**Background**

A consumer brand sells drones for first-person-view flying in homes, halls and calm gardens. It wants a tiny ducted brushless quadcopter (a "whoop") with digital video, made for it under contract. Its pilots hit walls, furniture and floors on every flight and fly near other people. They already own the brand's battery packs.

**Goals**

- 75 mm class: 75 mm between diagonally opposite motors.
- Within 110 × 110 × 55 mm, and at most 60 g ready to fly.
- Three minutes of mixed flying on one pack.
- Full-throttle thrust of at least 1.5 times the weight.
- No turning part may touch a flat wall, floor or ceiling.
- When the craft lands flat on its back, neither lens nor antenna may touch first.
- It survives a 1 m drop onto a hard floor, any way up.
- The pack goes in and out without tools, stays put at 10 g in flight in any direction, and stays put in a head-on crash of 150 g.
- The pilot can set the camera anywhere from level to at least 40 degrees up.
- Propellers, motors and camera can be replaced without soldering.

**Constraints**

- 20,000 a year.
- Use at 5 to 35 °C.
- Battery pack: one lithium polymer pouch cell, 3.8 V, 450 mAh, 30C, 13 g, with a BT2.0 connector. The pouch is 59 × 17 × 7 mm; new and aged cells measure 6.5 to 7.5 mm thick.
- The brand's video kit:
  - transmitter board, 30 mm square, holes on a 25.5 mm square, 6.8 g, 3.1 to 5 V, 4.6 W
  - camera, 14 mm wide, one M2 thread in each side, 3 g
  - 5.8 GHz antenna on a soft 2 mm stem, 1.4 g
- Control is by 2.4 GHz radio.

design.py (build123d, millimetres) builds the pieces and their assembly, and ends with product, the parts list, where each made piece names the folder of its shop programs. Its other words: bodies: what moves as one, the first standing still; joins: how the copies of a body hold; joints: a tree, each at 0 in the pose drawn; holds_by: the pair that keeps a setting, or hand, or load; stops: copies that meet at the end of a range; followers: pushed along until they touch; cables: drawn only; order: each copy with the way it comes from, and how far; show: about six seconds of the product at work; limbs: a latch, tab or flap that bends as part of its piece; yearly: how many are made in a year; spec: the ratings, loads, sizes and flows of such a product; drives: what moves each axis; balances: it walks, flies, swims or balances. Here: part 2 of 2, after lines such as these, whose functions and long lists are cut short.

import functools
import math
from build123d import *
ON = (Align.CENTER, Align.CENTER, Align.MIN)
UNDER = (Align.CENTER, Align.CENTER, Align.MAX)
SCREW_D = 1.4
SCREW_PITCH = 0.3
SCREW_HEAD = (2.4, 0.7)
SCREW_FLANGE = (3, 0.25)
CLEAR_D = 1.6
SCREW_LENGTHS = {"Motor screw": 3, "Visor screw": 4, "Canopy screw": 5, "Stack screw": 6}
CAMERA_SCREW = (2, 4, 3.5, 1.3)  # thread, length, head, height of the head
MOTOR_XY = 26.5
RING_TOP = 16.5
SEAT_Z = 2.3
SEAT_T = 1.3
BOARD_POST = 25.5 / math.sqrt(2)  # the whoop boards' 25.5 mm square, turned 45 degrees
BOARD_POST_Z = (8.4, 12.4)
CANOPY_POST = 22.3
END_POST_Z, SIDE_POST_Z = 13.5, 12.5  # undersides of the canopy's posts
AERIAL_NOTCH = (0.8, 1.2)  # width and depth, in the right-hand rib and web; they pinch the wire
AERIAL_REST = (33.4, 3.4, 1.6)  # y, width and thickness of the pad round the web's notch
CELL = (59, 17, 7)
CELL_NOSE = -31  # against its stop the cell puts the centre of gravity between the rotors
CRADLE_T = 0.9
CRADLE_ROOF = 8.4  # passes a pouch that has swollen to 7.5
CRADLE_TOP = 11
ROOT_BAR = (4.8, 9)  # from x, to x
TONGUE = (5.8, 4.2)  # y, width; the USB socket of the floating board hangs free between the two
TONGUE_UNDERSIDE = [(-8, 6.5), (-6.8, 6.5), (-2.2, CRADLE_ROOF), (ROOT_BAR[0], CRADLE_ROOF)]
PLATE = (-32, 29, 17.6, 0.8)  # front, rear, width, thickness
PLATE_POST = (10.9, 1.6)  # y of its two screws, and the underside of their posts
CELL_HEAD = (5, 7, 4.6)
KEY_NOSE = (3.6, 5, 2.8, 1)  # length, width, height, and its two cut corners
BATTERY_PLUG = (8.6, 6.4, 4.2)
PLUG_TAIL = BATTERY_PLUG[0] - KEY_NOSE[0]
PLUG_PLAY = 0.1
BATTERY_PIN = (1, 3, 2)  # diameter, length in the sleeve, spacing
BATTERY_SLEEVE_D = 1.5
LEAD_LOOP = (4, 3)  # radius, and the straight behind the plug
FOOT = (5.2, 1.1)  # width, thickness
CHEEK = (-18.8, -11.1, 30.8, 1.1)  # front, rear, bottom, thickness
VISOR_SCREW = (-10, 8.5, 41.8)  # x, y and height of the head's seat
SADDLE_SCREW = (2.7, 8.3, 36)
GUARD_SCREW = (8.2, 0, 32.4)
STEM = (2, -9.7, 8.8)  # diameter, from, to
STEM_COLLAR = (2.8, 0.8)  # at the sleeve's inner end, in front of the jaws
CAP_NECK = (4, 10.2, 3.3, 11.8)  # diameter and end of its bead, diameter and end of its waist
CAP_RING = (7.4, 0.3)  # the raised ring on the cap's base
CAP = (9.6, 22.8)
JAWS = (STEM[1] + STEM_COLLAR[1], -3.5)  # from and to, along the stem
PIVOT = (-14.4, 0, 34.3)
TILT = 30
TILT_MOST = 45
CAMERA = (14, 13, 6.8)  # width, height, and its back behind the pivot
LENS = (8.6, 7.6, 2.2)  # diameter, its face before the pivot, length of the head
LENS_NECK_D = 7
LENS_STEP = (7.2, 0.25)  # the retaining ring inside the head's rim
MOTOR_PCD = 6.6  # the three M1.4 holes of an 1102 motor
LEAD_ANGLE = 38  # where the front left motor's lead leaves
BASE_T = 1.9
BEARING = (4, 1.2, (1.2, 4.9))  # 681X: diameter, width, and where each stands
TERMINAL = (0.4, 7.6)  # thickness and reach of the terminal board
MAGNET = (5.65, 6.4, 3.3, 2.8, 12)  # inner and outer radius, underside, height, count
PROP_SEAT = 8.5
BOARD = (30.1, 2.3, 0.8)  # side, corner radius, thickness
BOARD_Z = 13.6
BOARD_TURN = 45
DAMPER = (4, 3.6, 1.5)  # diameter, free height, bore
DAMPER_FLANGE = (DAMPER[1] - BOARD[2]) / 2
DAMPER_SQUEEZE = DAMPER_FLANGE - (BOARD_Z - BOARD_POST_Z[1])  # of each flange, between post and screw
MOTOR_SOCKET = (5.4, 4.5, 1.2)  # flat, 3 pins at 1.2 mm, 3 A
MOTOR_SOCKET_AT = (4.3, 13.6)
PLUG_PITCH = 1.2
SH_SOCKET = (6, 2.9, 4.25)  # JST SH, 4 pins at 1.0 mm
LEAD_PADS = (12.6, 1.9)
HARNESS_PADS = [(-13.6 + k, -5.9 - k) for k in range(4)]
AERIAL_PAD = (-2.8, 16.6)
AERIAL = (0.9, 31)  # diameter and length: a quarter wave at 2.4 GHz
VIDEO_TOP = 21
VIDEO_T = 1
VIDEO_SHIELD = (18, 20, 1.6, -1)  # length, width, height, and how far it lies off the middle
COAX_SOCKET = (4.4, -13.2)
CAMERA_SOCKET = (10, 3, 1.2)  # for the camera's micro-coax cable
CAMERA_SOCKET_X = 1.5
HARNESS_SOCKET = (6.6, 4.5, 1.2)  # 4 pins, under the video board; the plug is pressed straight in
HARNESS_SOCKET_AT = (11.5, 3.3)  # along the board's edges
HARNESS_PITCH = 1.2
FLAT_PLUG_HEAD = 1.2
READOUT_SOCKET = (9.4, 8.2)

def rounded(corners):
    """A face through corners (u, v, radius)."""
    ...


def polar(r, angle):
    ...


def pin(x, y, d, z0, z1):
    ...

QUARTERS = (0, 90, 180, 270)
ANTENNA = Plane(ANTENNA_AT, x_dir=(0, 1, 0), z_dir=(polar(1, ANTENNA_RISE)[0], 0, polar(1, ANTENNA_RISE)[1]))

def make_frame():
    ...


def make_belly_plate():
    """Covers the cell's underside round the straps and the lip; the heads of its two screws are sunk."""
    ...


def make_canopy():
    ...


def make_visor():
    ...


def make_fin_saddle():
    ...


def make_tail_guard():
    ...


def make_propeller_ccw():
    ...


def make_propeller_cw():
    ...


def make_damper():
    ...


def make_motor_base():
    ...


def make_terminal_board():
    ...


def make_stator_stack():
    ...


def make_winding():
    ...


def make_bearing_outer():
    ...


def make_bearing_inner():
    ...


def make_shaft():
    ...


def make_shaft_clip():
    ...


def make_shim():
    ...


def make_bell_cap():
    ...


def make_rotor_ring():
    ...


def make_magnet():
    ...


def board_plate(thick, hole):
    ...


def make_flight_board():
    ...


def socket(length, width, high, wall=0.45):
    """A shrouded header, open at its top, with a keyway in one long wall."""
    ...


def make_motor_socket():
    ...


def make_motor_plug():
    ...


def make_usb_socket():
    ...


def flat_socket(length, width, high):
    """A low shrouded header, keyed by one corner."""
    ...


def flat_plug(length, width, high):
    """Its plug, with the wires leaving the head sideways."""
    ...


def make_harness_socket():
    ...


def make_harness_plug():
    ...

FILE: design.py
def make_camera_socket():
    return flat_socket(*CAMERA_SOCKET)


def make_camera_plug():
    return flat_plug(*CAMERA_SOCKET)


def make_video_board():
    with BuildPart() as board:
        add(Pos(0, 0, VIDEO_TOP - VIDEO_T) * Rot(0, 0, BOARD_TURN) * board_plate(VIDEO_T, CLEAR_D))
        with Locations((0, 0, VIDEO_TOP)):
            for x, y, side, high in ((-7.5, 0, 9, 1.1), (-1.5, 10.5, 6, 1), (9.5, -2, 6, 0.9), (-2.5, -10.5, 4, 1.4), (2.5, -8.2, 2.5, 1.2)):  # radio, memory, amplifier and coils
                with Locations((x, y)):
                    Box(side, side, high, rotation=(0, 0, 45), align=ON)
        with Locations(Pos(0, 0, VIDEO_TOP) * Rot(0, 0, BOARD_TURN)):  # rows of capacitors along the two left edges
            with Locations((3.6, -13.4)):
                with GridLocations(1.6, 0, 6, 1):
                    Box(0.8, 1.6, 0.8, align=ON)
            with Locations((-13.6, -4.5)):
                with GridLocations(0, 1.6, 1, 6):
                    Box(1.6, 0.8, 0.8, align=ON)
    return board.part


def make_video_shield():
    length, width, high, off = VIDEO_SHIELD
    with BuildPart() as shield:
        with BuildSketch(Plane.XY.offset(VIDEO_TOP - VIDEO_T)):
            with Locations(polar(off, BOARD_TURN)):
                RectangleRounded(length, width, 1.5, rotation=BOARD_TURN)
        extrude(amount=-high)
    return shield.part


def make_readout_socket():
    """JST SH, 4 pins, lying on its side."""
    with BuildPart() as lying:
        add(Plane((0, -SH_SOCKET[2] / 2, SH_SOCKET[1] / 2), x_dir=(1, 0, 0), z_dir=(0, 1, 0)) * socket(*SH_SOCKET))
    return lying.part


def make_coax_socket():
    """U.FL."""
    with BuildPart() as jack:
        Box(2.6, 2.6, 0.4, align=ON)
        Cylinder(1, 1.3, align=ON)
    return jack.part


def make_coax_plug():
    with BuildPart() as plug:
        with Locations((0, 0, 0.4)):
            Cylinder(1.4, 2, align=ON)
            Cylinder(0.99, 0.9, align=ON, mode=Mode.SUBTRACT)
        with Locations((1.8, 0, 1.7)):
            Box(3, 1.6, 1.3)
    return plug.part


def make_antenna_stem():
    with BuildPart() as stem:
        add([pin(0, 0, *STEM), pin(0, 0, STEM_COLLAR[0], STEM[1], JAWS[0])])
        chamfer(stem.edges().group_by(Axis.Z)[0], 0.3)
    return stem.part


def make_antenna_cap():
    bead, waist, ring_r, r = (d / 2 for d in (CAP_NECK[0], CAP_NECK[2], CAP_RING[0], CAP[0]))
    base, step = CAP_NECK[3], CAP_RING[1]
    with BuildPart() as cap:
        with BuildSketch(Plane.XZ):
            add(rounded([(0, STEM[2], 0), (bead, STEM[2], 0.3), (bead, CAP_NECK[1], 0.3), (waist, CAP_NECK[1] + step, 0.3), (waist, base, 0.9),
                         (ring_r, base, 0.2), (ring_r + step, base + step, 0), (r, base + step, 0.6), (r, CAP[1], 0.6), (0, CAP[1], 0)]))
        revolve(axis=Axis.Z)
    return cap.part


def make_camera_case():
    """Looks along +z from the pivot; its width lies along x."""
    width, high, back = CAMERA
    thread, length = CAMERA_SCREW[:2]
    with BuildPart() as case:
        with BuildSketch(Plane.XY.offset(-back)):
            RectangleRounded(width - 0.4, high, 2.5)
        extrude(amount=back - 2.4)
        with BuildSketch(Plane.XY.offset(-2.4)):
            RectangleRounded(width - 1, high - 1, 2.5)
        with BuildSketch(Plane.XY.offset(2.4)):
            RectangleRounded(LENS[0] + 0.4, LENS[0] + 0.4, 3.5)
        loft()
        with BuildSketch(Plane.YZ):
            SlotCenterPoint((0, -1.5), (0, 0), 4.6)
        extrude(amount=width / 2, both=True)
        with Locations(*[Plane((side * width / 2, 0, 0), z_dir=(side, 0, 0)) for side in (-1, 1)]):
            Cylinder(thread / 2, length - 0.4, align=UNDER, mode=Mode.SUBTRACT)
    return case.part


def make_lens_barrel():
    d, front, head = LENS
    with BuildPart() as barrel:
        add([pin(0, 0, LENS_NECK_D, 2.4, front), pin(0, 0, d, front - head, front)])
        chamfer(barrel.edges().group_by(Axis.Z)[-1], 0.3)
        add([pin(0, 0, LENS_STEP[0], front - LENS_STEP[1], front), pin(0, 0, d - 2.2, front - 0.8, front)], mode=Mode.SUBTRACT)
    return barrel.part


def make_lens_glass():
    d, front, _ = LENS
    r = d / 2 - 1.1
    with BuildPart() as glass:
        with BuildSketch(Plane.XZ):
            with BuildLine():
                Polyline((0, front - 0.1), (0, front - 0.8), (r, front - 0.8), (r, front - 0.6), (r / 2, front - 0.5))
                TangentArc((0, front - 0.1), (r / 2, front - 0.5), tangent=(1, 0))
            make_face()
        revolve(axis=Axis.Z)
    return glass.part


def battery_pins(d, x0, x1):
    """The two poles of the BT2.0 connector, measured from the end of the socket's nose."""
    return [Solid.make_cylinder(d / 2, x1 - x0, Plane((x0, side * BATTERY_PIN[2] / 2, 0), z_dir=(1, 0, 0))) for side in (-1, 1)]


def key_section(width, high, corner):
    """The BT2.0 outline: its two upper corners are cut, so that the plug goes on one way up only."""
    with BuildSketch() as section:
        Rectangle(width, high)
        chamfer(section.vertices().group_by(Axis.Y)[-1], corner)
    return section.face()


def make_battery():
    with BuildPart() as pouch:
        Box(*CELL)
        fillet(pouch.edges(), 1.2)
    return pouch.part


def make_battery_socket():
    with BuildPart() as shell:
        extrude(Plane.YZ * key_section(*KEY_NOSE[1:]), amount=KEY_NOSE[0], dir=(-1, 0, 0))
        chamfer(shell.edges().group_by(Axis.X)[-1], 0.3)
        with Locations((-KEY_NOSE[0], 0)):
            Box(CELL_HEAD[0] - KEY_NOSE[0], *CELL_HEAD[1:], align=(Align.MAX, Align.CENTER, Align.CENTER))
        add(battery_pins(BATTERY_SLEEVE_D, -CELL_HEAD[0], 0), mode=Mode.SUBTRACT)
    return shell.part


def make_battery_contact():
    """A sleeve on one of the cell's tabs, along z."""
    with BuildPart() as sleeve:
        Cylinder(BATTERY_SLEEVE_D / 2, CELL_HEAD[0], align=UNDER)
        Cylinder(BATTERY_PIN[0] / 2 - 0.01, BATTERY_PIN[1] + 0.3, align=UNDER, mode=Mode.SUBTRACT)
    return sleeve.part


def make_battery_plug():
    """The pins end 0.6 inside the shroud, so a plug that is held the wrong way up touches no contact."""
    deep, width, high, corner = KEY_NOSE
    mouth = Plane.YZ.offset(-deep)
    with BuildPart() as plug:
        extrude(mouth * key_section(*BATTERY_PLUG[1:], corner + 0.3), amount=BATTERY_PLUG[0], dir=(1, 0, 0))
        extrude(mouth * key_section(width + PLUG_PLAY, high + PLUG_PLAY, corner), amount=deep + PLUG_PLAY, dir=(1, 0, 0), mode=Mode.SUBTRACT)
        add(battery_pins(BATTERY_PIN[0], 0, PLUG_TAIL), mode=Mode.SUBTRACT)
    return plug.part


def make_plug_pin():
    with BuildPart() as pole:
        add(pin(0, 0, BATTERY_PIN[0], -BATTERY_PIN[1], PLUG_TAIL))
        chamfer(pole.edges().group_by(Axis.Z)[0], 0.25)
    return pole.part


# ---------------------------------------------------------------- screws


def make_screw(name):
    """M1.4, pan head with a cross recess; the stack screws have a flange that bears on a damper or an end post."""
    with BuildPart() as screw:
        Cylinder(SCREW_HEAD[0] / 2, SCREW_HEAD[1], align=ON)
        fillet(screw.edges().group_by(Axis.Z)[-1], 0.3)
        if name == "Stack screw":
            Cylinder(SCREW_FLANGE[0] / 2, SCREW_FLANGE[1], align=ON)
        Cylinder(SCREW_D / 2, SCREW_LENGTHS[name], align=UNDER)
        chamfer(screw.edges().group_by(Axis.Z)[0], 0.2)
        with Locations((0, 0, SCREW_HEAD[1])):
            for angle in (0, 90):
                Box(1.4, 0.35, 0.45, rotation=(0, 0, angle), align=UNDER, mode=Mode.SUBTRACT)
    return screw.part


def make_camera_screw():
    d, length, head, high = CAMERA_SCREW
    with BuildPart() as screw:
        Cylinder(head / 2, high, align=ON)
        fillet(screw.edges().group_by(Axis.Z)[-1], 0.9)
        Cylinder(d / 2, length, align=UNDER)
        chamfer(screw.edges().group_by(Axis.Z)[0], 0.25)
        with BuildSketch(Plane.XY.offset(high)):
            RegularPolygon(0.65, 6, major_radius=False)
        extrude(amount=-0.9, mode=Mode.SUBTRACT)
    return screw.part


# ---------------------------------------------------------------- places

# Rotors in the flight firmware's order: signs of x and y, and where the first blade points
ROTORS = [(1, 1, -25), (-1, 1, 48), (1, -1, 112), (-1, -1, 48)]
CCW, CW = (0, 3), (1, 2)
FLIP = Rot(180, 0, 0)
MOTORS = [Pos(sx * MOTOR_XY, sy * MOTOR_XY, SEAT_Z) * Rot(0, 0, -sy * (90 + sx * (90 - LEAD_ANGLE))) for sx, sy, _ in ROTORS]
PROPS = [Pos(sx * MOTOR_XY, sy * MOTOR_XY, SEAT_Z + PROP_SEAT) * Rot(0, 0, blade) for sx, sy, blade in ROTORS]
SOCKET_ANGLES = [sy * (90 - sx * 45) - 90 for sx, sy, _ in ROTORS]
SOCKETS = [Pos(sx * MOTOR_SOCKET_AT[0], sy * MOTOR_SOCKET_AT[1], BOARD_Z) * Rot(0, 0, a) * FLIP for (sx, sy, _), a in zip(ROTORS, SOCKET_ANGLES)]
CAMERA_AT = Plane(PIVOT, x_dir=(0, 1, 0), z_dir=(-polar(1, TILT)[0], 0, polar(1, TILT)[1])).location
BOARD_AT = Pos(0, 0, BOARD_Z) * Rot(0, 0, BOARD_TURN)
CELL_AT = Pos(CELL_NOSE + CELL[0] / 2, 0, CRADLE_T + CELL[2] / 2)
CONNECTOR_AT = CELL_AT * Pos(CELL[0] / 2 + CELL_HEAD[0], 0)
POLES = [CONNECTOR_AT * Pos(0, side * BATTERY_PIN[2] / 2) * Rot(0, 90, 0) for side in (-1, 1)]
COAX_AT = Pos(*COAX_SOCKET, VIDEO_TOP) * Rot(0, 0, 45)
CAMERA_PLUG_AT = Pos(CAMERA_SOCKET_X, 0, VIDEO_TOP) * Rot(0, 0, 90)
HARNESS_AT = Rot(0, 0, BOARD_TURN) * Pos(*HARNESS_SOCKET_AT, VIDEO_TOP - VIDEO_T) * FLIP

if __name__ == "__main__":
    base, terminal, stack, winding, outer, inner = make_motor_base(), make_terminal_board(), make_stator_stack(), make_winding(), make_bearing_outer(), make_bearing_inner()
    shaft, clip, shim, cap, rotor_ring, magnet = make_shaft(), make_shaft_clip(), make_shim(), make_bell_cap(), make_rotor_ring(), make_magnet()
    ccw, cw, damper, motor_socket, motor_plug, camera_screw = make_propeller_ccw(), make_propeller_cw(), make_damper(), make_motor_socket(), make_motor_plug(), make_camera_screw()
    motor_screw, visor_screw, canopy_screw, stack_screw = map(make_screw, SCREW_LENGTHS)
    cheek_y = CAMERA[0] / 2 + CHEEK[3]
    assembly = Compound(children=[
        make_frame(),  # Frame-1
        make_canopy(),  # Canopy-1
        make_visor(),  # Visor-1
        make_fin_saddle(),  # Fin saddle-1
        make_tail_guard(),  # Tail guard-1
        make_belly_plate(),  # Belly plate-1
        *[PROPS[k] * ccw for k in CCW],  # Propeller CCW
        *[PROPS[k] * cw for k in CW],  # Propeller CW
        *[m * base for m in MOTORS],  # Motor base
        *[m * terminal for m in MOTORS],  # Terminal board
        *[m * stack for m in MOTORS],  # Stator stack
        *[m * winding for m in MOTORS],  # Winding
        *[m * Pos(0, 0, z) * outer for m in MOTORS for z in BEARING[2]],  # Bearing outer ring
        *[m * Pos(0, 0, z) * inner for m in MOTORS for z in BEARING[2]],  # Bearing inner ring
        *[m * shaft for m in MOTORS],  # Motor shaft
        *[m * clip for m in MOTORS],  # Shaft clip
        *[m * shim for m in MOTORS],  # Shim
        *[m * cap for m in MOTORS],  # Bell cap
        *[m * rotor_ring for m in MOTORS],  # Rotor ring
        *[m * Rot(0, 0, k * 360 / MAGNET[4]) * magnet for m in MOTORS for k in range(MAGNET[4])],  # Magnet
        *[m * Pos(*polar(MOTOR_PCD / 2, a), -SEAT_T) * FLIP * motor_screw for m in MOTORS for a in (60, 180, 300)],  # Motor screw
        BOARD_AT * make_flight_board(),  # Flight board-1
        *[Pos(*polar(BOARD_POST, a), BOARD_Z - DAMPER_FLANGE) * damper for a in QUARTERS],  # Damper
        *[at * motor_socket for at in SOCKETS],  # Motor socket
        *[at * motor_plug for at in SOCKETS],  # Motor plug
        BOARD_AT * FLIP * make_usb_socket(),  # USB socket-1
        *[Pos(*polar(BOARD_POST, a), BOARD_POST_Z[1] + DAMPER[1] - 2 * DAMPER_SQUEEZE) * stack_screw for a in QUARTERS],  # Stack screw
        *[Pos(side * CANOPY_POST, 0, END_POST_Z) * FLIP * stack_screw for side in (-1, 1)],  # Stack screw
        make_video_board(),  # Video board-1
        make_video_shield(),  # Video shield-1
        Pos(*READOUT_SOCKET, VIDEO_TOP) * Rot(0, 0, -45) * make_readout_socket(),  # Readout socket-1
        COAX_AT * make_coax_socket(),  # Coax socket-1
        COAX_AT * make_coax_plug(),  # Coax plug-1
        CAMERA_PLUG_AT * make_camera_socket(),  # Camera socket-1
        CAMERA_PLUG_AT * make_camera_plug(),  # Camera plug-1
        HARNESS_AT * make_harness_socket(),  # Harness socket-1
        HARNESS_AT * make_harness_plug(),  # Harness plug-1
        ANTENNA.location * make_antenna_stem(),  # Antenna stem-1
        ANTENNA.location * make_antenna_cap(),  # Antenna cap-1
        CAMERA_AT * make_camera_case(),  # Camera case-1
        CAMERA_AT * make_lens_barrel(),  # Lens barrel-1
        CAMERA_AT * make_lens_glass(),  # Lens glass-1
        *[Pos(PIVOT[0], side * cheek_y, PIVOT[2]) * Rot(-90 * side, 0, 0) * camera_screw for side in (-1, 1)],  # Camera screw
        *[Pos(*polar(BOARD_POST, a), VIDEO_TOP - VIDEO_T) * FLIP * canopy_screw for a in QUARTERS],  # Canopy screw
        *[Pos(0, side * CANOPY_POST, RING_TOP + FOOT[1]) * canopy_screw for side in (-1, 1)],  # Canopy screw
        *[Pos(SADDLE_SCREW[0], side * SADDLE_SCREW[1], SADDLE_SCREW[2]) * FLIP * canopy_screw for side in (-1, 1)],  # Canopy screw
        Pos(*GUARD_SCREW) * FLIP * canopy_screw,  # Canopy screw-9
        *[Pos(0, side * PLATE_POST[0], PLATE[3]) * FLIP * canopy_screw for side in (-1, 1)],  # Canopy screw
        *[Pos(VISOR_SCREW[0], side * VISOR_SCREW[1], VISOR_SCREW[2]) * visor_screw for side in (-1, 1)],  # Visor screw
        CELL_AT * make_battery(),  # Battery-1
        CONNECTOR_AT * make_battery_socket(),  # Battery socket-1
        *[at * make_battery_contact() for at in POLES],  # Battery contact
        CONNECTOR_AT * make_battery_plug(),  # Battery plug-1
        *[at * make_plug_pin() for at in POLES],  # Plug pin
    ])


# ---------------------------------------------------------------- product


def copies(name, count, first=1):
    return [f"{name}-{k}" for k in range(first, first + count)]


def stator_of(k):
    return [f"{name}-{k + 1}" for name in ("Motor base", "Terminal board", "Stator stack", "Winding")] + copies("Bearing outer ring", 2, 2 * k + 1)


def bell_of(k):
    parts = [f"{name}-{k + 1}" for name in ("Motor shaft", "Shaft clip", "Shim", "Bell cap", "Rotor ring")]
    return parts + copies("Bearing inner ring", 2, 2 * k + 1) + copies("Magnet", MAGNET[4], MAGNET[4] * k + 1)


def propeller_of(k):
    return f"Propeller CCW-{CCW.index(k) + 1}" if k in CCW else f"Propeller CW-{CW.index(k) + 1}"


def thread(male, d, pitch, start, end):
    return {"male": male, "d": d, "pitch": pitch, "from": list(start), "to": list(end)}


def bought(name, material, finish, grams, threads=None):
    return {"bought": name, "material": material, "finish": finish, "grams": grams, **({"threads": threads} if threads else {})}


def screw_entry(name, kind, finish, pitch):
    length = SCREW_LENGTHS[name]
    return bought(f"{kind} M1.4 x {length}, cross recess", "steel", finish, round(0.02 + 0.01 * length, 2), [thread(True, SCREW_D, pitch, (0, 0, 0), (0, 0, -length))])


def tongue(name, side):
    """One of the cradle's two springs; its range takes a pouch that has swollen to the roof."""
    (tip, low), (y, width), root = TONGUE_UNDERSIDE[0], TONGUE, ROOT_BAR[0]
    box = [[tip - 0.2, side * y - width / 2 - 0.2, low - 0.2], [root, side * y + width / 2 + 0.2, CRADLE_TOP + 0.2]]
    return {"name": name, "of": "Frame-1", "box": box, "at": [root, side * y, (CRADLE_ROOF + CRADLE_TOP) / 2], "axis": [0, 1, 0], "range": [0, 9.5]}


def cable(d, finish, points, ways=None, bodies=None):
    """A cable through points, at each along the line from the point before to the next, or along ways[k]."""
    through = []
    for k, p in enumerate(points):
        way = Vector((ways or {}).get(k) or Vector(points[min(k + 1, len(points) - 1)]) - Vector(points[max(k - 1, 0)])).normalized()
        through.append([(bodies or {}).get(k, "frame"), [round(v, 2) for v in Vector(p)], [round(v, 3) for v in way]])
    return {"d": d, "finish": finish, "through": through}


def motor_wire(k, n):
    """Phase n (-1, 0, 1) of motor k: from its terminal board, under the ring, up into its plug."""
    sx, sy, _ = ROTORS[k]
    along, across = Vector(*polar(1, LEAD_ANGLE)), Vector(*polar(1, LEAD_ANGLE - 90))
    on_way = lambda r, side, z: Vector(-MOTOR_XY, -MOTOR_XY, z) + along * r + across * side
    plug = Vector(-MOTOR_SOCKET_AT[0], -MOTOR_SOCKET_AT[1], BOARD_Z - MOTOR_SOCKET[2] - FLAT_PLUG_HEAD / 2) + Vector(*polar(n * PLUG_PITCH, -45)) + Vector(*polar(MOTOR_SOCKET[1] / 2, -135))
    points = [on_way(TERMINAL[1] - 0.8, 1.1 * n, SEAT_Z + BASE_T + TERMINAL[0] + 0.3), on_way(12, 0.8 * n, 4.6), on_way(18, 0.9 * n, 4.9), plug + Vector(-0.9, -0.9, -3), plug]
    turned = lambda v: (-sx * v.X, -sy * v.Y, v.Z)
    return cable(0.6, "black rubber", [turned(p) for p in points], {0: turned(along), 3: turned(Vector(0.4, 0.1, 1)), 4: turned(Vector(0.7, 0.7, 0.3))})


def battery_wire(side, finish):
    x, y = LEAD_PADS
    tail, _, mid = CONNECTOR_AT.position + Vector(PLUG_TAIL, 0, 0)
    turns = [math.radians(a) for a in range(0, 181, 45)]
    radius, straight = LEAD_LOOP
    pole = side * BATTERY_PIN[2] / 2
    loop = [(tail + straight + radius * math.sin(a), pole, mid + radius * (1 + math.cos(a))) for a in turns]
    points = [(x, side * y, BOARD_Z), (x + 1.4, side * 2.3, 10.3), (x + 4.8, side * 3.1, 8.9), (CANOPY_POST + 10, side * 2, 10), *loop, (tail, pole, mid)]
    ways = {4 + k: (math.cos(a), 0, -math.sin(a)) for k, a in enumerate(turns)}
    return cable(1.3, finish, points, {0: (0, 0, -1), 2: (1, 0.1 * side, 0), **ways})


def harness_wire(n, finish):
    """Wire n, from the flight board's front left edge in an S between the boards to its plug: 55 to 60 mm, so that the head is plugged while it lies beside the frame."""
    turn = Rot(0, 0, BOARD_TURN)
    u0, v0, low = (turn.inverse() * Pos(*HARNESS_PADS[n], BOARD_Z + BOARD[2])).position
    left = (1.5 - n) * HARNESS_PITCH
    u1, v1, high = HARNESS_SOCKET_AT[0] - left, HARNESS_SOCKET_AT[1] - HARNESS_SOCKET[1] / 2, VIDEO_TOP - VIDEO_T - HARNESS_SOCKET[2] - FLAT_PLUG_HEAD / 2
    level = low + 2.6
    bends = [(-6.8, 7.8, 90), (-2.8, 11.8, 0), (1.2, 7.8, -90), (1.2, -4.5, -90), (6.3, -9.6, 0), (HARNESS_SOCKET_AT[0], -4.5, 90)]  # the ribbon's middle line, and its heading
    places = [(u0, v0, low), (u0 + 2.6, v0, level), *(Vector(u, v, level) + Vector(*polar(left, a + 90)) for u, v, a in bends), (u1, v1, high)]
    headings = [0, *(a for *_, a in bends), 90]
    ways = {k: (*polar(1, a + BOARD_TURN), 0) for k, a in enumerate(headings, 1)}
    return cable(0.6, finish, [(turn * Pos(at)).position for at in places], {0: (0, 0, 1), **ways})


def camera_cable():
    """One turn of slack, 45 mm in all: it follows the tilt, and reaches the video board outside the canopy."""
    back = (CAMERA_AT * Pos(0, 0, -CAMERA[2])).position
    plug = (CAMERA_SOCKET_X - CAMERA_SOCKET[1] / 2, 0, VIDEO_TOP + CAMERA_SOCKET[2] + FLAT_PLUG_HEAD / 2)
    points = [back, (0.5, 0, 27.4), (6, 5.6, 26.4), (0.3, 11.2, 25.2), (-5.6, 5.6, 23.8), plug]
    return cable(1.2, "black rubber", points, {0: tuple(back - Vector(PIVOT)), 1: (1, 0, -0.2), 2: (0, 1, -0.1), 3: (-1, 0, -0.15), 4: (0, -1, -0.15), 5: (1, 0, 0)}, {0: "camera"})


def coax():
    """From the stem in a loop to the U.FL plug, 47 mm: it reaches the video board outside the canopy."""
    stem_end, plug = (ANTENNA.location * Pos(0, 0, STEM[1])).position, (COAX_AT * Pos(3.3, 0, 1.7)).position
    points = [stem_end, (4.5, -2, 26.8), (-1.5, -3.3, 25.8), (-5.3, -7.2, 25), (-1.5, -11, 24.6), (2.8, -7.2, 24.3), (6.6, -3.5, 24), (9.9, -6.7, 23.3), (9, -8.7, 22.9), plug]
    return cable(0.9, "black rubber", points, {0: tuple(-ANTENNA.z_dir), 2: (-1, -0.1, -0.15), 3: (0, -1, -0.1), 4: (1, 0, -0.05), 5: (0.4, 1, 0), 6: (1, 0, -0.1), 7: (0, -1, -0.15), 8: (-1, -1, -0.15), 9: (-1, -1, 0)})


def aerial():
    """From the flight board's right corner through the frame's two notches, and out into the open between the right-hand ducts."""
    (x, y), (d, length) = AERIAL_PAD, AERIAL
    low, level = BOARD_Z + BOARD[2], RING_TOP - AERIAL_NOTCH[1] / 2
    points = [(x, y, low), (x, y + 3.6, level), (x, AERIAL_REST[0], level), (x, y + length - 0.5, level)]
    return cable(d, "black rubber", points, {0: (0, 1, 1), 1: (0, 1, 0)})


MOTOR = "brushless outrunner motor 1102, 18000 KV, 3.8 V 6 A, shaft 1.5"
VIDEO = "digital HD video transmitter module, 3.1 to 5 V, 5.8 GHz 350 mW, 25.5 mm holes"
NANO_CAMERA = "digital HD nano camera module 1080p, 14 mm"
VIDEO_ANTENNA = "video antenna 5.8 GHz, circular, on coax"
BATTERY = "lithium polymer pouch cell 1S HV, 3.8 V 450 mAh 30C, BT2.0 socket"
PLUG = "BT2.0 plug, 2 pins"
PROPELLER = "whoop propeller 40 mm, three blades, for a 1.5 mm shaft, {}"
ROTOR_NAMES = ["rear right rotor", "front right rotor", "rear left rotor", "front left rotor"]
TONGUES = {"left tongue": -1, "right tongue": 1}
KV, VOLTS, AMPS, PEAK_AMPS = 18000, 3.8, 5, 6
VIDEO_VOLTS, VIDEO_WATTS = 4.8, 4.6
TORQUE_PER_AMP = 60 / (2 * math.pi * KV)
spin = lambda turns: {name: 360 * turns * (1 if k in CCW else -1) for k, name in enumerate(ROTOR_NAMES)}

product = {
    "name": "HD brushless whoop quadcopter",
    "yearly": 20000,
    "pieces": {
        "Frame": {"folder": "frame", "material": "PP", "finish": "#2b2b2c plastic"},
        "Canopy": {"folder": "canopy", "material": "PP", "finish": "#2b2b2c plastic"},
        "Visor": {"folder": "visor", "material": "PP", "finish": "#2b2b2c plastic"},
        "Fin saddle": {"folder": "fin_saddle", "material": "PP", "finish": "#2b2b2c plastic"},
        "Tail guard": {"folder": "tail_guard", "material": "PP", "finish": "#2b2b2c plastic"},
        "Belly plate": {"folder": "belly_plate", "material": "PP", "finish": "#2b2b2c plastic"},
        "Damper": {"folder": "damper", "material": "silicone", "finish": "black rubber"},
        "Flight board": {"folder": "flight_board", "material": "FR4", "finish": "#16181a plastic"},  # black solder mask
        "Propeller CCW": bought(PROPELLER.format("anticlockwise"), "PC", "black plastic", 0.46),
        "Propeller CW": bought(PROPELLER.format("clockwise"), "PC", "black plastic", 0.46),
        # A bought unit's grams are shared out among its parts by estimate
        "Motor base": bought(MOTOR, "aluminium 7075", "black anodised", 0.25, [thread(False, SCREW_D, SCREW_PITCH, (*polar(MOTOR_PCD / 2, a), 0), (*polar(MOTOR_PCD / 2, a), BASE_T)) for a in (60, 180, 300)]),
        "Terminal board": bought(MOTOR, "FR4", "black plastic", 0.04),
        "Stator stack": bought(MOTOR, "electrical steel", "steel", 0.58),
        "Winding": bought(MOTOR, "copper", "copper", 0.4),
        "Bearing outer ring": bought(MOTOR, "bearing steel", "steel", 0.05),
        "Bearing inner ring": bought(MOTOR, "bearing steel", "steel", 0.03),
        "Motor shaft": bought(MOTOR, "hardened steel", "steel", 0.18),
        "Shaft clip": bought(MOTOR, "spring steel", "blackened steel", 0.01),
        "Shim": bought(MOTOR, "brass", "brass", 0.005),
        "Bell cap": bought(MOTOR, "aluminium 7075", "red anodised", 0.2),
        "Rotor ring": bought(MOTOR, "steel", "black paint", 0.45),
        "Magnet": bought(MOTOR, "neodymium", "nickel", 0.04),
        "Motor socket": bought("flat board socket, 3 pins at 1.2 mm, 3 A", "PA6", "white plastic", 0.04),
        "Motor plug": bought("flat wire-to-board plug, 3 pins at 1.2 mm, 3 A, crimped on the motor's leads", "PA6", "white plastic", 0.05),
        "USB socket": bought("JST SH board socket, 4 pins at 1.0 mm", "PA6", "white plastic", 0.08),
        "Harness plug": bought("flat wire-to-board plug, 4 pins at 1.2 mm, 2 A, crimped on its wires", "PA6", "white plastic", 0.06),
        "Video board": bought(VIDEO, "FR4", "black plastic", 5.1),
        "Video shield": bought(VIDEO, "nickel silver", "nickel", 1.45),
        "Readout socket": bought(VIDEO, "PA6", "white plastic", 0.1),
        "Harness socket": bought(VIDEO, "PA6", "white plastic", 0.05),
        "Camera socket": bought(VIDEO, "PA6", "black plastic", 0.05),
        "Camera plug": bought("micro-coax camera cable plug, board-to-board", "PA6", "black plastic", 0.06),
        "Coax socket": bought(VIDEO, "brass", "gold", 0.05),
        "Coax plug": bought("U.FL coax plug", "brass", "gold", 0.05),
        "Antenna stem": bought(VIDEO_ANTENNA, "TPE", "black plastic", 0.3),
        "Antenna cap": bought(VIDEO_ANTENNA, "ABS", "#e81c20 plastic", 1.1),
        "Camera case": bought(NANO_CAMERA, "PC", "black plastic", 2, [thread(False, CAMERA_SCREW[0], 0.4, (side * CAMERA[0] / 2, 0, 0), (side * (CAMERA[0] / 2 - CAMERA_SCREW[1] + 0.4), 0, 0)) for side in (-1, 1)]),
        "Lens barrel": bought(NANO_CAMERA, "aluminium", "black anodised", 0.9),
        "Lens glass": bought(NANO_CAMERA, "glass", "#1c2a30 plastic", 0.1),  # coated glass that looks dark
        "Battery": bought(BATTERY, "lithium polymer in foil", "#303034 plastic", 12.7),
        "Battery socket": bought(BATTERY, "PA6", "white plastic", 0.2),
        "Battery contact": bought(BATTERY, "brass", "gold", 0.05),
        "Battery plug": bought(PLUG, "PA6", "white plastic", 0.16),
        "Plug pin": bought(PLUG, "brass", "gold", 0.07),
        "Motor screw": screw_entry("Motor screw", "pan head screw with a nylon locking patch,", "nickel", SCREW_PITCH),
        "Visor screw": screw_entry("Visor screw", "thread-forming pan head screw", "blackened steel", -SCREW_PITCH),
        "Canopy screw": screw_entry("Canopy screw", "thread-forming pan head screw", "nickel", -SCREW_PITCH),
        "Stack screw": screw_entry("Stack screw", "thread-forming flanged screw", "nickel", -SCREW_PITCH),
        "Camera screw": bought("button head socket screw M2 x 4, with a nylon locking patch", "steel", "blackened steel", 0.15, [thread(True, CAMERA_SCREW[0], 0.4, (0, 0, 0), (0, 0, -CAMERA_SCREW[1]))]),
    },
    "bodies": {
        "frame": ["Frame-1"],
        **{name: [*bell_of(k), propeller_of(k)] for k, name in enumerate(ROTOR_NAMES)},
        "camera": ["Camera case-1", "Lens barrel-1", "Lens glass-1", *copies("Camera screw", 2)],
    },
    "joins": [
        *[[propeller_of(k), f"Motor shaft-{k + 1}", "press"] for k in range(4)],
        *[[name, "Flight board-1", "solder"] for name in [*copies("Motor socket", 4), "USB socket-1"]],
        *[[f"Motor plug-{k}", f"Motor socket-{k}", "press"] for k in range(1, 5)],  # held by its spring contacts and a friction lock
        *[[name, "Flight board-1", "snap"] for name in copies("Damper", 4)],
        ["Coax plug-1", "Coax socket-1", "press"],  # a sprung shell that clicks into a groove
        *[[f"{name} plug-1", f"{name} socket-1", "press"] for name in ("Camera", "Harness")],  # spring contacts and a friction lock
        *[["Antenna stem-1", jaw, "clamp"] for jaw in ("Canopy-1", "Tail guard-1")],
        ["Battery-1", "Frame-1", "rests"],  # it lies on the straps with its nose at the stop, and the two tongues press it there
        *[[f"Plug pin-{k}", f"Battery contact-{k}", "press"] for k in (1, 2)],  # spring contacts, parted by hand
    ],
    "joints": [
        *[{"name": name, "type": "hinge", "on": "frame", "moves": name, "at": list(MOTORS[k].position), "axis": [0, 0, 1]} for k, name in enumerate(ROTOR_NAMES)],
        {"name": "camera tilt", "type": "hinge", "on": "frame", "moves": "camera", "at": list(PIVOT), "axis": [0, 1, 0], "range": [-TILT, TILT_MOST - TILT], "holds_by": ["Camera case-1", "Canopy-1"]},  # slips, and is set, at about 8 N on the lens
    ],
    "limbs": [tongue(name, side) for name, side in TONGUES.items()],
    "followers": [{"joint": name, "between": ["Frame-1", "Battery-1"], "toward": -1} for name in TONGUES],
    "stops": [
        {"joint": "camera tilt", "at": -TILT, "between": ["Camera case-1", "Canopy-1"]},
        {"joint": "camera tilt", "at": TILT_MOST - TILT, "between": ["Lens barrel-1", "Canopy-1"]},
    ],
    "drives": [  # torque at the controllers' 5 and 6 A; speed without load, about twice that with the propeller on
        {"joint": name, "by": [f"Stator stack-{k + 1}", f"Rotor ring-{k + 1}"], "rated": round(AMPS * TORQUE_PER_AMP, 5), "peak": round(PEAK_AMPS * TORQUE_PER_AMP, 5), "speed": 6 * KV * VOLTS, "brake": False}
        for k, name in enumerate(ROTOR_NAMES)
    ],
    "balances": True,
    # Rails and what hangs on them:
    #   the cell, 3.8 V (4.35 full), 13.5 A for good and twice that for seconds: through the keyed BT2.0 plug (the only switch) and two thin-walled 22 AWG wires,
    #          with a 2 milliohm shunt in the return
    #   VBAT   behind a 25 A fuse against a short; about 4.7 A in a hover, and at most 9 A, as the firmware limits the motors to 26 W. Without that limit the 45 milliohm of cell and leads would leave 3.15 V,
    #          at which motors and converter draw about 14.5 A (17 A from a full cell), for seconds
    #   rotors 1 to 4: each a controller with three half bridges on VBAT, 5 A (6 A briefly), three wires from its socket; position by back voltage, no brake.
    #          The plugs are rated for 3 A: they carry 1.8 A in a hover, and 3 A at the throttle limit
    #   +4V8   step-up converter on VBAT, which holds its output down to 2.2 V: the video board, 1 A, by the four-wire harness (supply, ground, TX, RX) and its keyed plug
    #   +3V3   regulator fed through diodes from +4V8, from the cell (each with a 0.5 A fuse) or from USB: processor, gyro, current sensor,
    #          and the 2.4 GHz receiver, whose wire aerial stands 26 mm clear of the boards
    #   camera: fed and read by the video board, through its micro-coax cable and plug; video antenna: coax from the U.FL socket
    #   USB only serves for set-up, and can't feed the cell, which is pulled out and charged on a charger of its own
    #   the cell has no cut-off, which would drop the craft: the processor measures it and warns the pilot
    #   stop: disarming by radio, loss of the link, or pulling the plug
    "cables": [
        *[motor_wire(k, n) for k in range(4) for n in (-1, 0, 1)],
        battery_wire(-1, "#2058b0 rubber"),
        battery_wire(1, "white rubber"),
        *[harness_wire(n, finish) for n, finish in enumerate(("#e0a010 rubber", "white rubber", "black rubber", "red rubber"))],
        camera_cable(),
        coax(),
        aerial(),
    ],
    "order": [
        {"put": ["Frame-1"]},
        *[{"put": stator_of(k) + bell_of(k), "from": [0, 0, 1], "travel": 20} for k in range(4)],
        {"put": copies("Motor screw", 12), "from": [0, 0, -1], "travel": 8},
        {"group": "flight controller", "steps": [
            {"put": ["Flight board-1"]},
            {"put": [*copies("Motor socket", 4), "USB socket-1"], "from": [0, 0, -1], "travel": 8},
            {"put": copies("Damper", 4), "from": [0, 0, 1], "travel": 6},
        ]},
        {"put": ["@flight controller"], "from": [0, 0, 1], "travel": 15},
        {"put": copies("Stack screw", 4), "from": [0, 0, 1], "travel": 10},
        {"put": copies("Motor plug", 4), "from": [0, 0, -1], "travel": 15},
        {"put": [propeller_of(k) for k in range(4)], "from": [0, 0, 1], "travel": 10},
        {"group": "head", "steps": [
            {"put": ["Canopy-1"]},
            {"put": ["Fin saddle-1"], "from": [0, 0, 1], "travel": 15},
            {"put": ["Visor-1"], "from": [0, 0, 1], "travel": 12},
            {"put": copies("Visor screw", 2), "from": [0, 0, 1], "travel": 12},
            {"put": ["Antenna stem-1", "Antenna cap-1"], "path": [list(1.35 * ANTENNA.y_dir), list(15 * ANTENNA.z_dir)]},  # plug and collar go in over the open jaw
            {"put": ["Tail guard-1"], "from": [0, 0, 1], "travel": 30},
            {"put": copies("Canopy screw", 3, 7), "from": [0, 0, -1], "travel": 28},
            {"put": ["Camera case-1", "Lens barrel-1", "Lens glass-1"], "path": [[9, 0, -3], [0, 0, -25]]},
            {"put": ["Camera screw-1"], "from": [0, -1, 0], "travel": 20},
            {"put": ["Camera screw-2"], "from": [0, 1, 0], "travel": 20},
            {"group": "video unit", "steps": [  # beside the canopy, at the ends of the two leads
                {"put": ["Video board-1", "Video shield-1", *(f"{name} socket-1" for name in ("Readout", "Coax", "Camera", "Harness"))]},
                {"put": ["Coax plug-1"], "from": [0, 0, 1], "travel": 5},
                {"put": ["Camera plug-1"], "from": [0, 0, 1], "travel": 5},
            ]},
            {"put": ["@video unit"], "from": [0, 0, -1], "travel": 12},
            {"put": copies("Canopy screw", 4), "from": [0, 0, -1], "travel": 10},
            {"put": ["Harness plug-1"], "from": [0, 0, -1], "travel": 6},
        ]},
        {"put": ["@head"], "from": [0, 0, 1], "travel": 10},
        {"put": copies("Canopy screw", 2, 5), "from": [0, 0, 1], "travel": 35},
        {"put": copies("Stack screw", 2, 5), "from": [0, 0, -1], "travel": 22},
        {"put": ["Belly plate-1"], "from": [0, 0, -1], "travel": 10},
        {"put": copies("Canopy screw", 2, 10), "from": [0, 0, -1], "travel": 12},
        {"put": ["Battery-1", "Battery socket-1", *copies("Battery contact", 2)], "from": [1, 0, 0], "travel": 85},
        {"put": ["Battery plug-1", *copies("Plug pin", 2)], "from": [1, 0, 0], "travel": 20},
    ],
    "show": [
        {"move": {"camera tilt": -TILT}, "seconds": 0.7},
        {"move": {"camera tilt": TILT_MOST - TILT}, "seconds": 0.8},
        {"move": {"camera tilt": 0, **spin(1)}, "seconds": 1},
        {"move": spin(11), "seconds": 3.5, "steady": True},
    ],
    "spec": {"size": [97.2, 97.2, 49], "grams": 54, "volts": VOLTS, "watts": 34, "run_hours": 0.05},
}
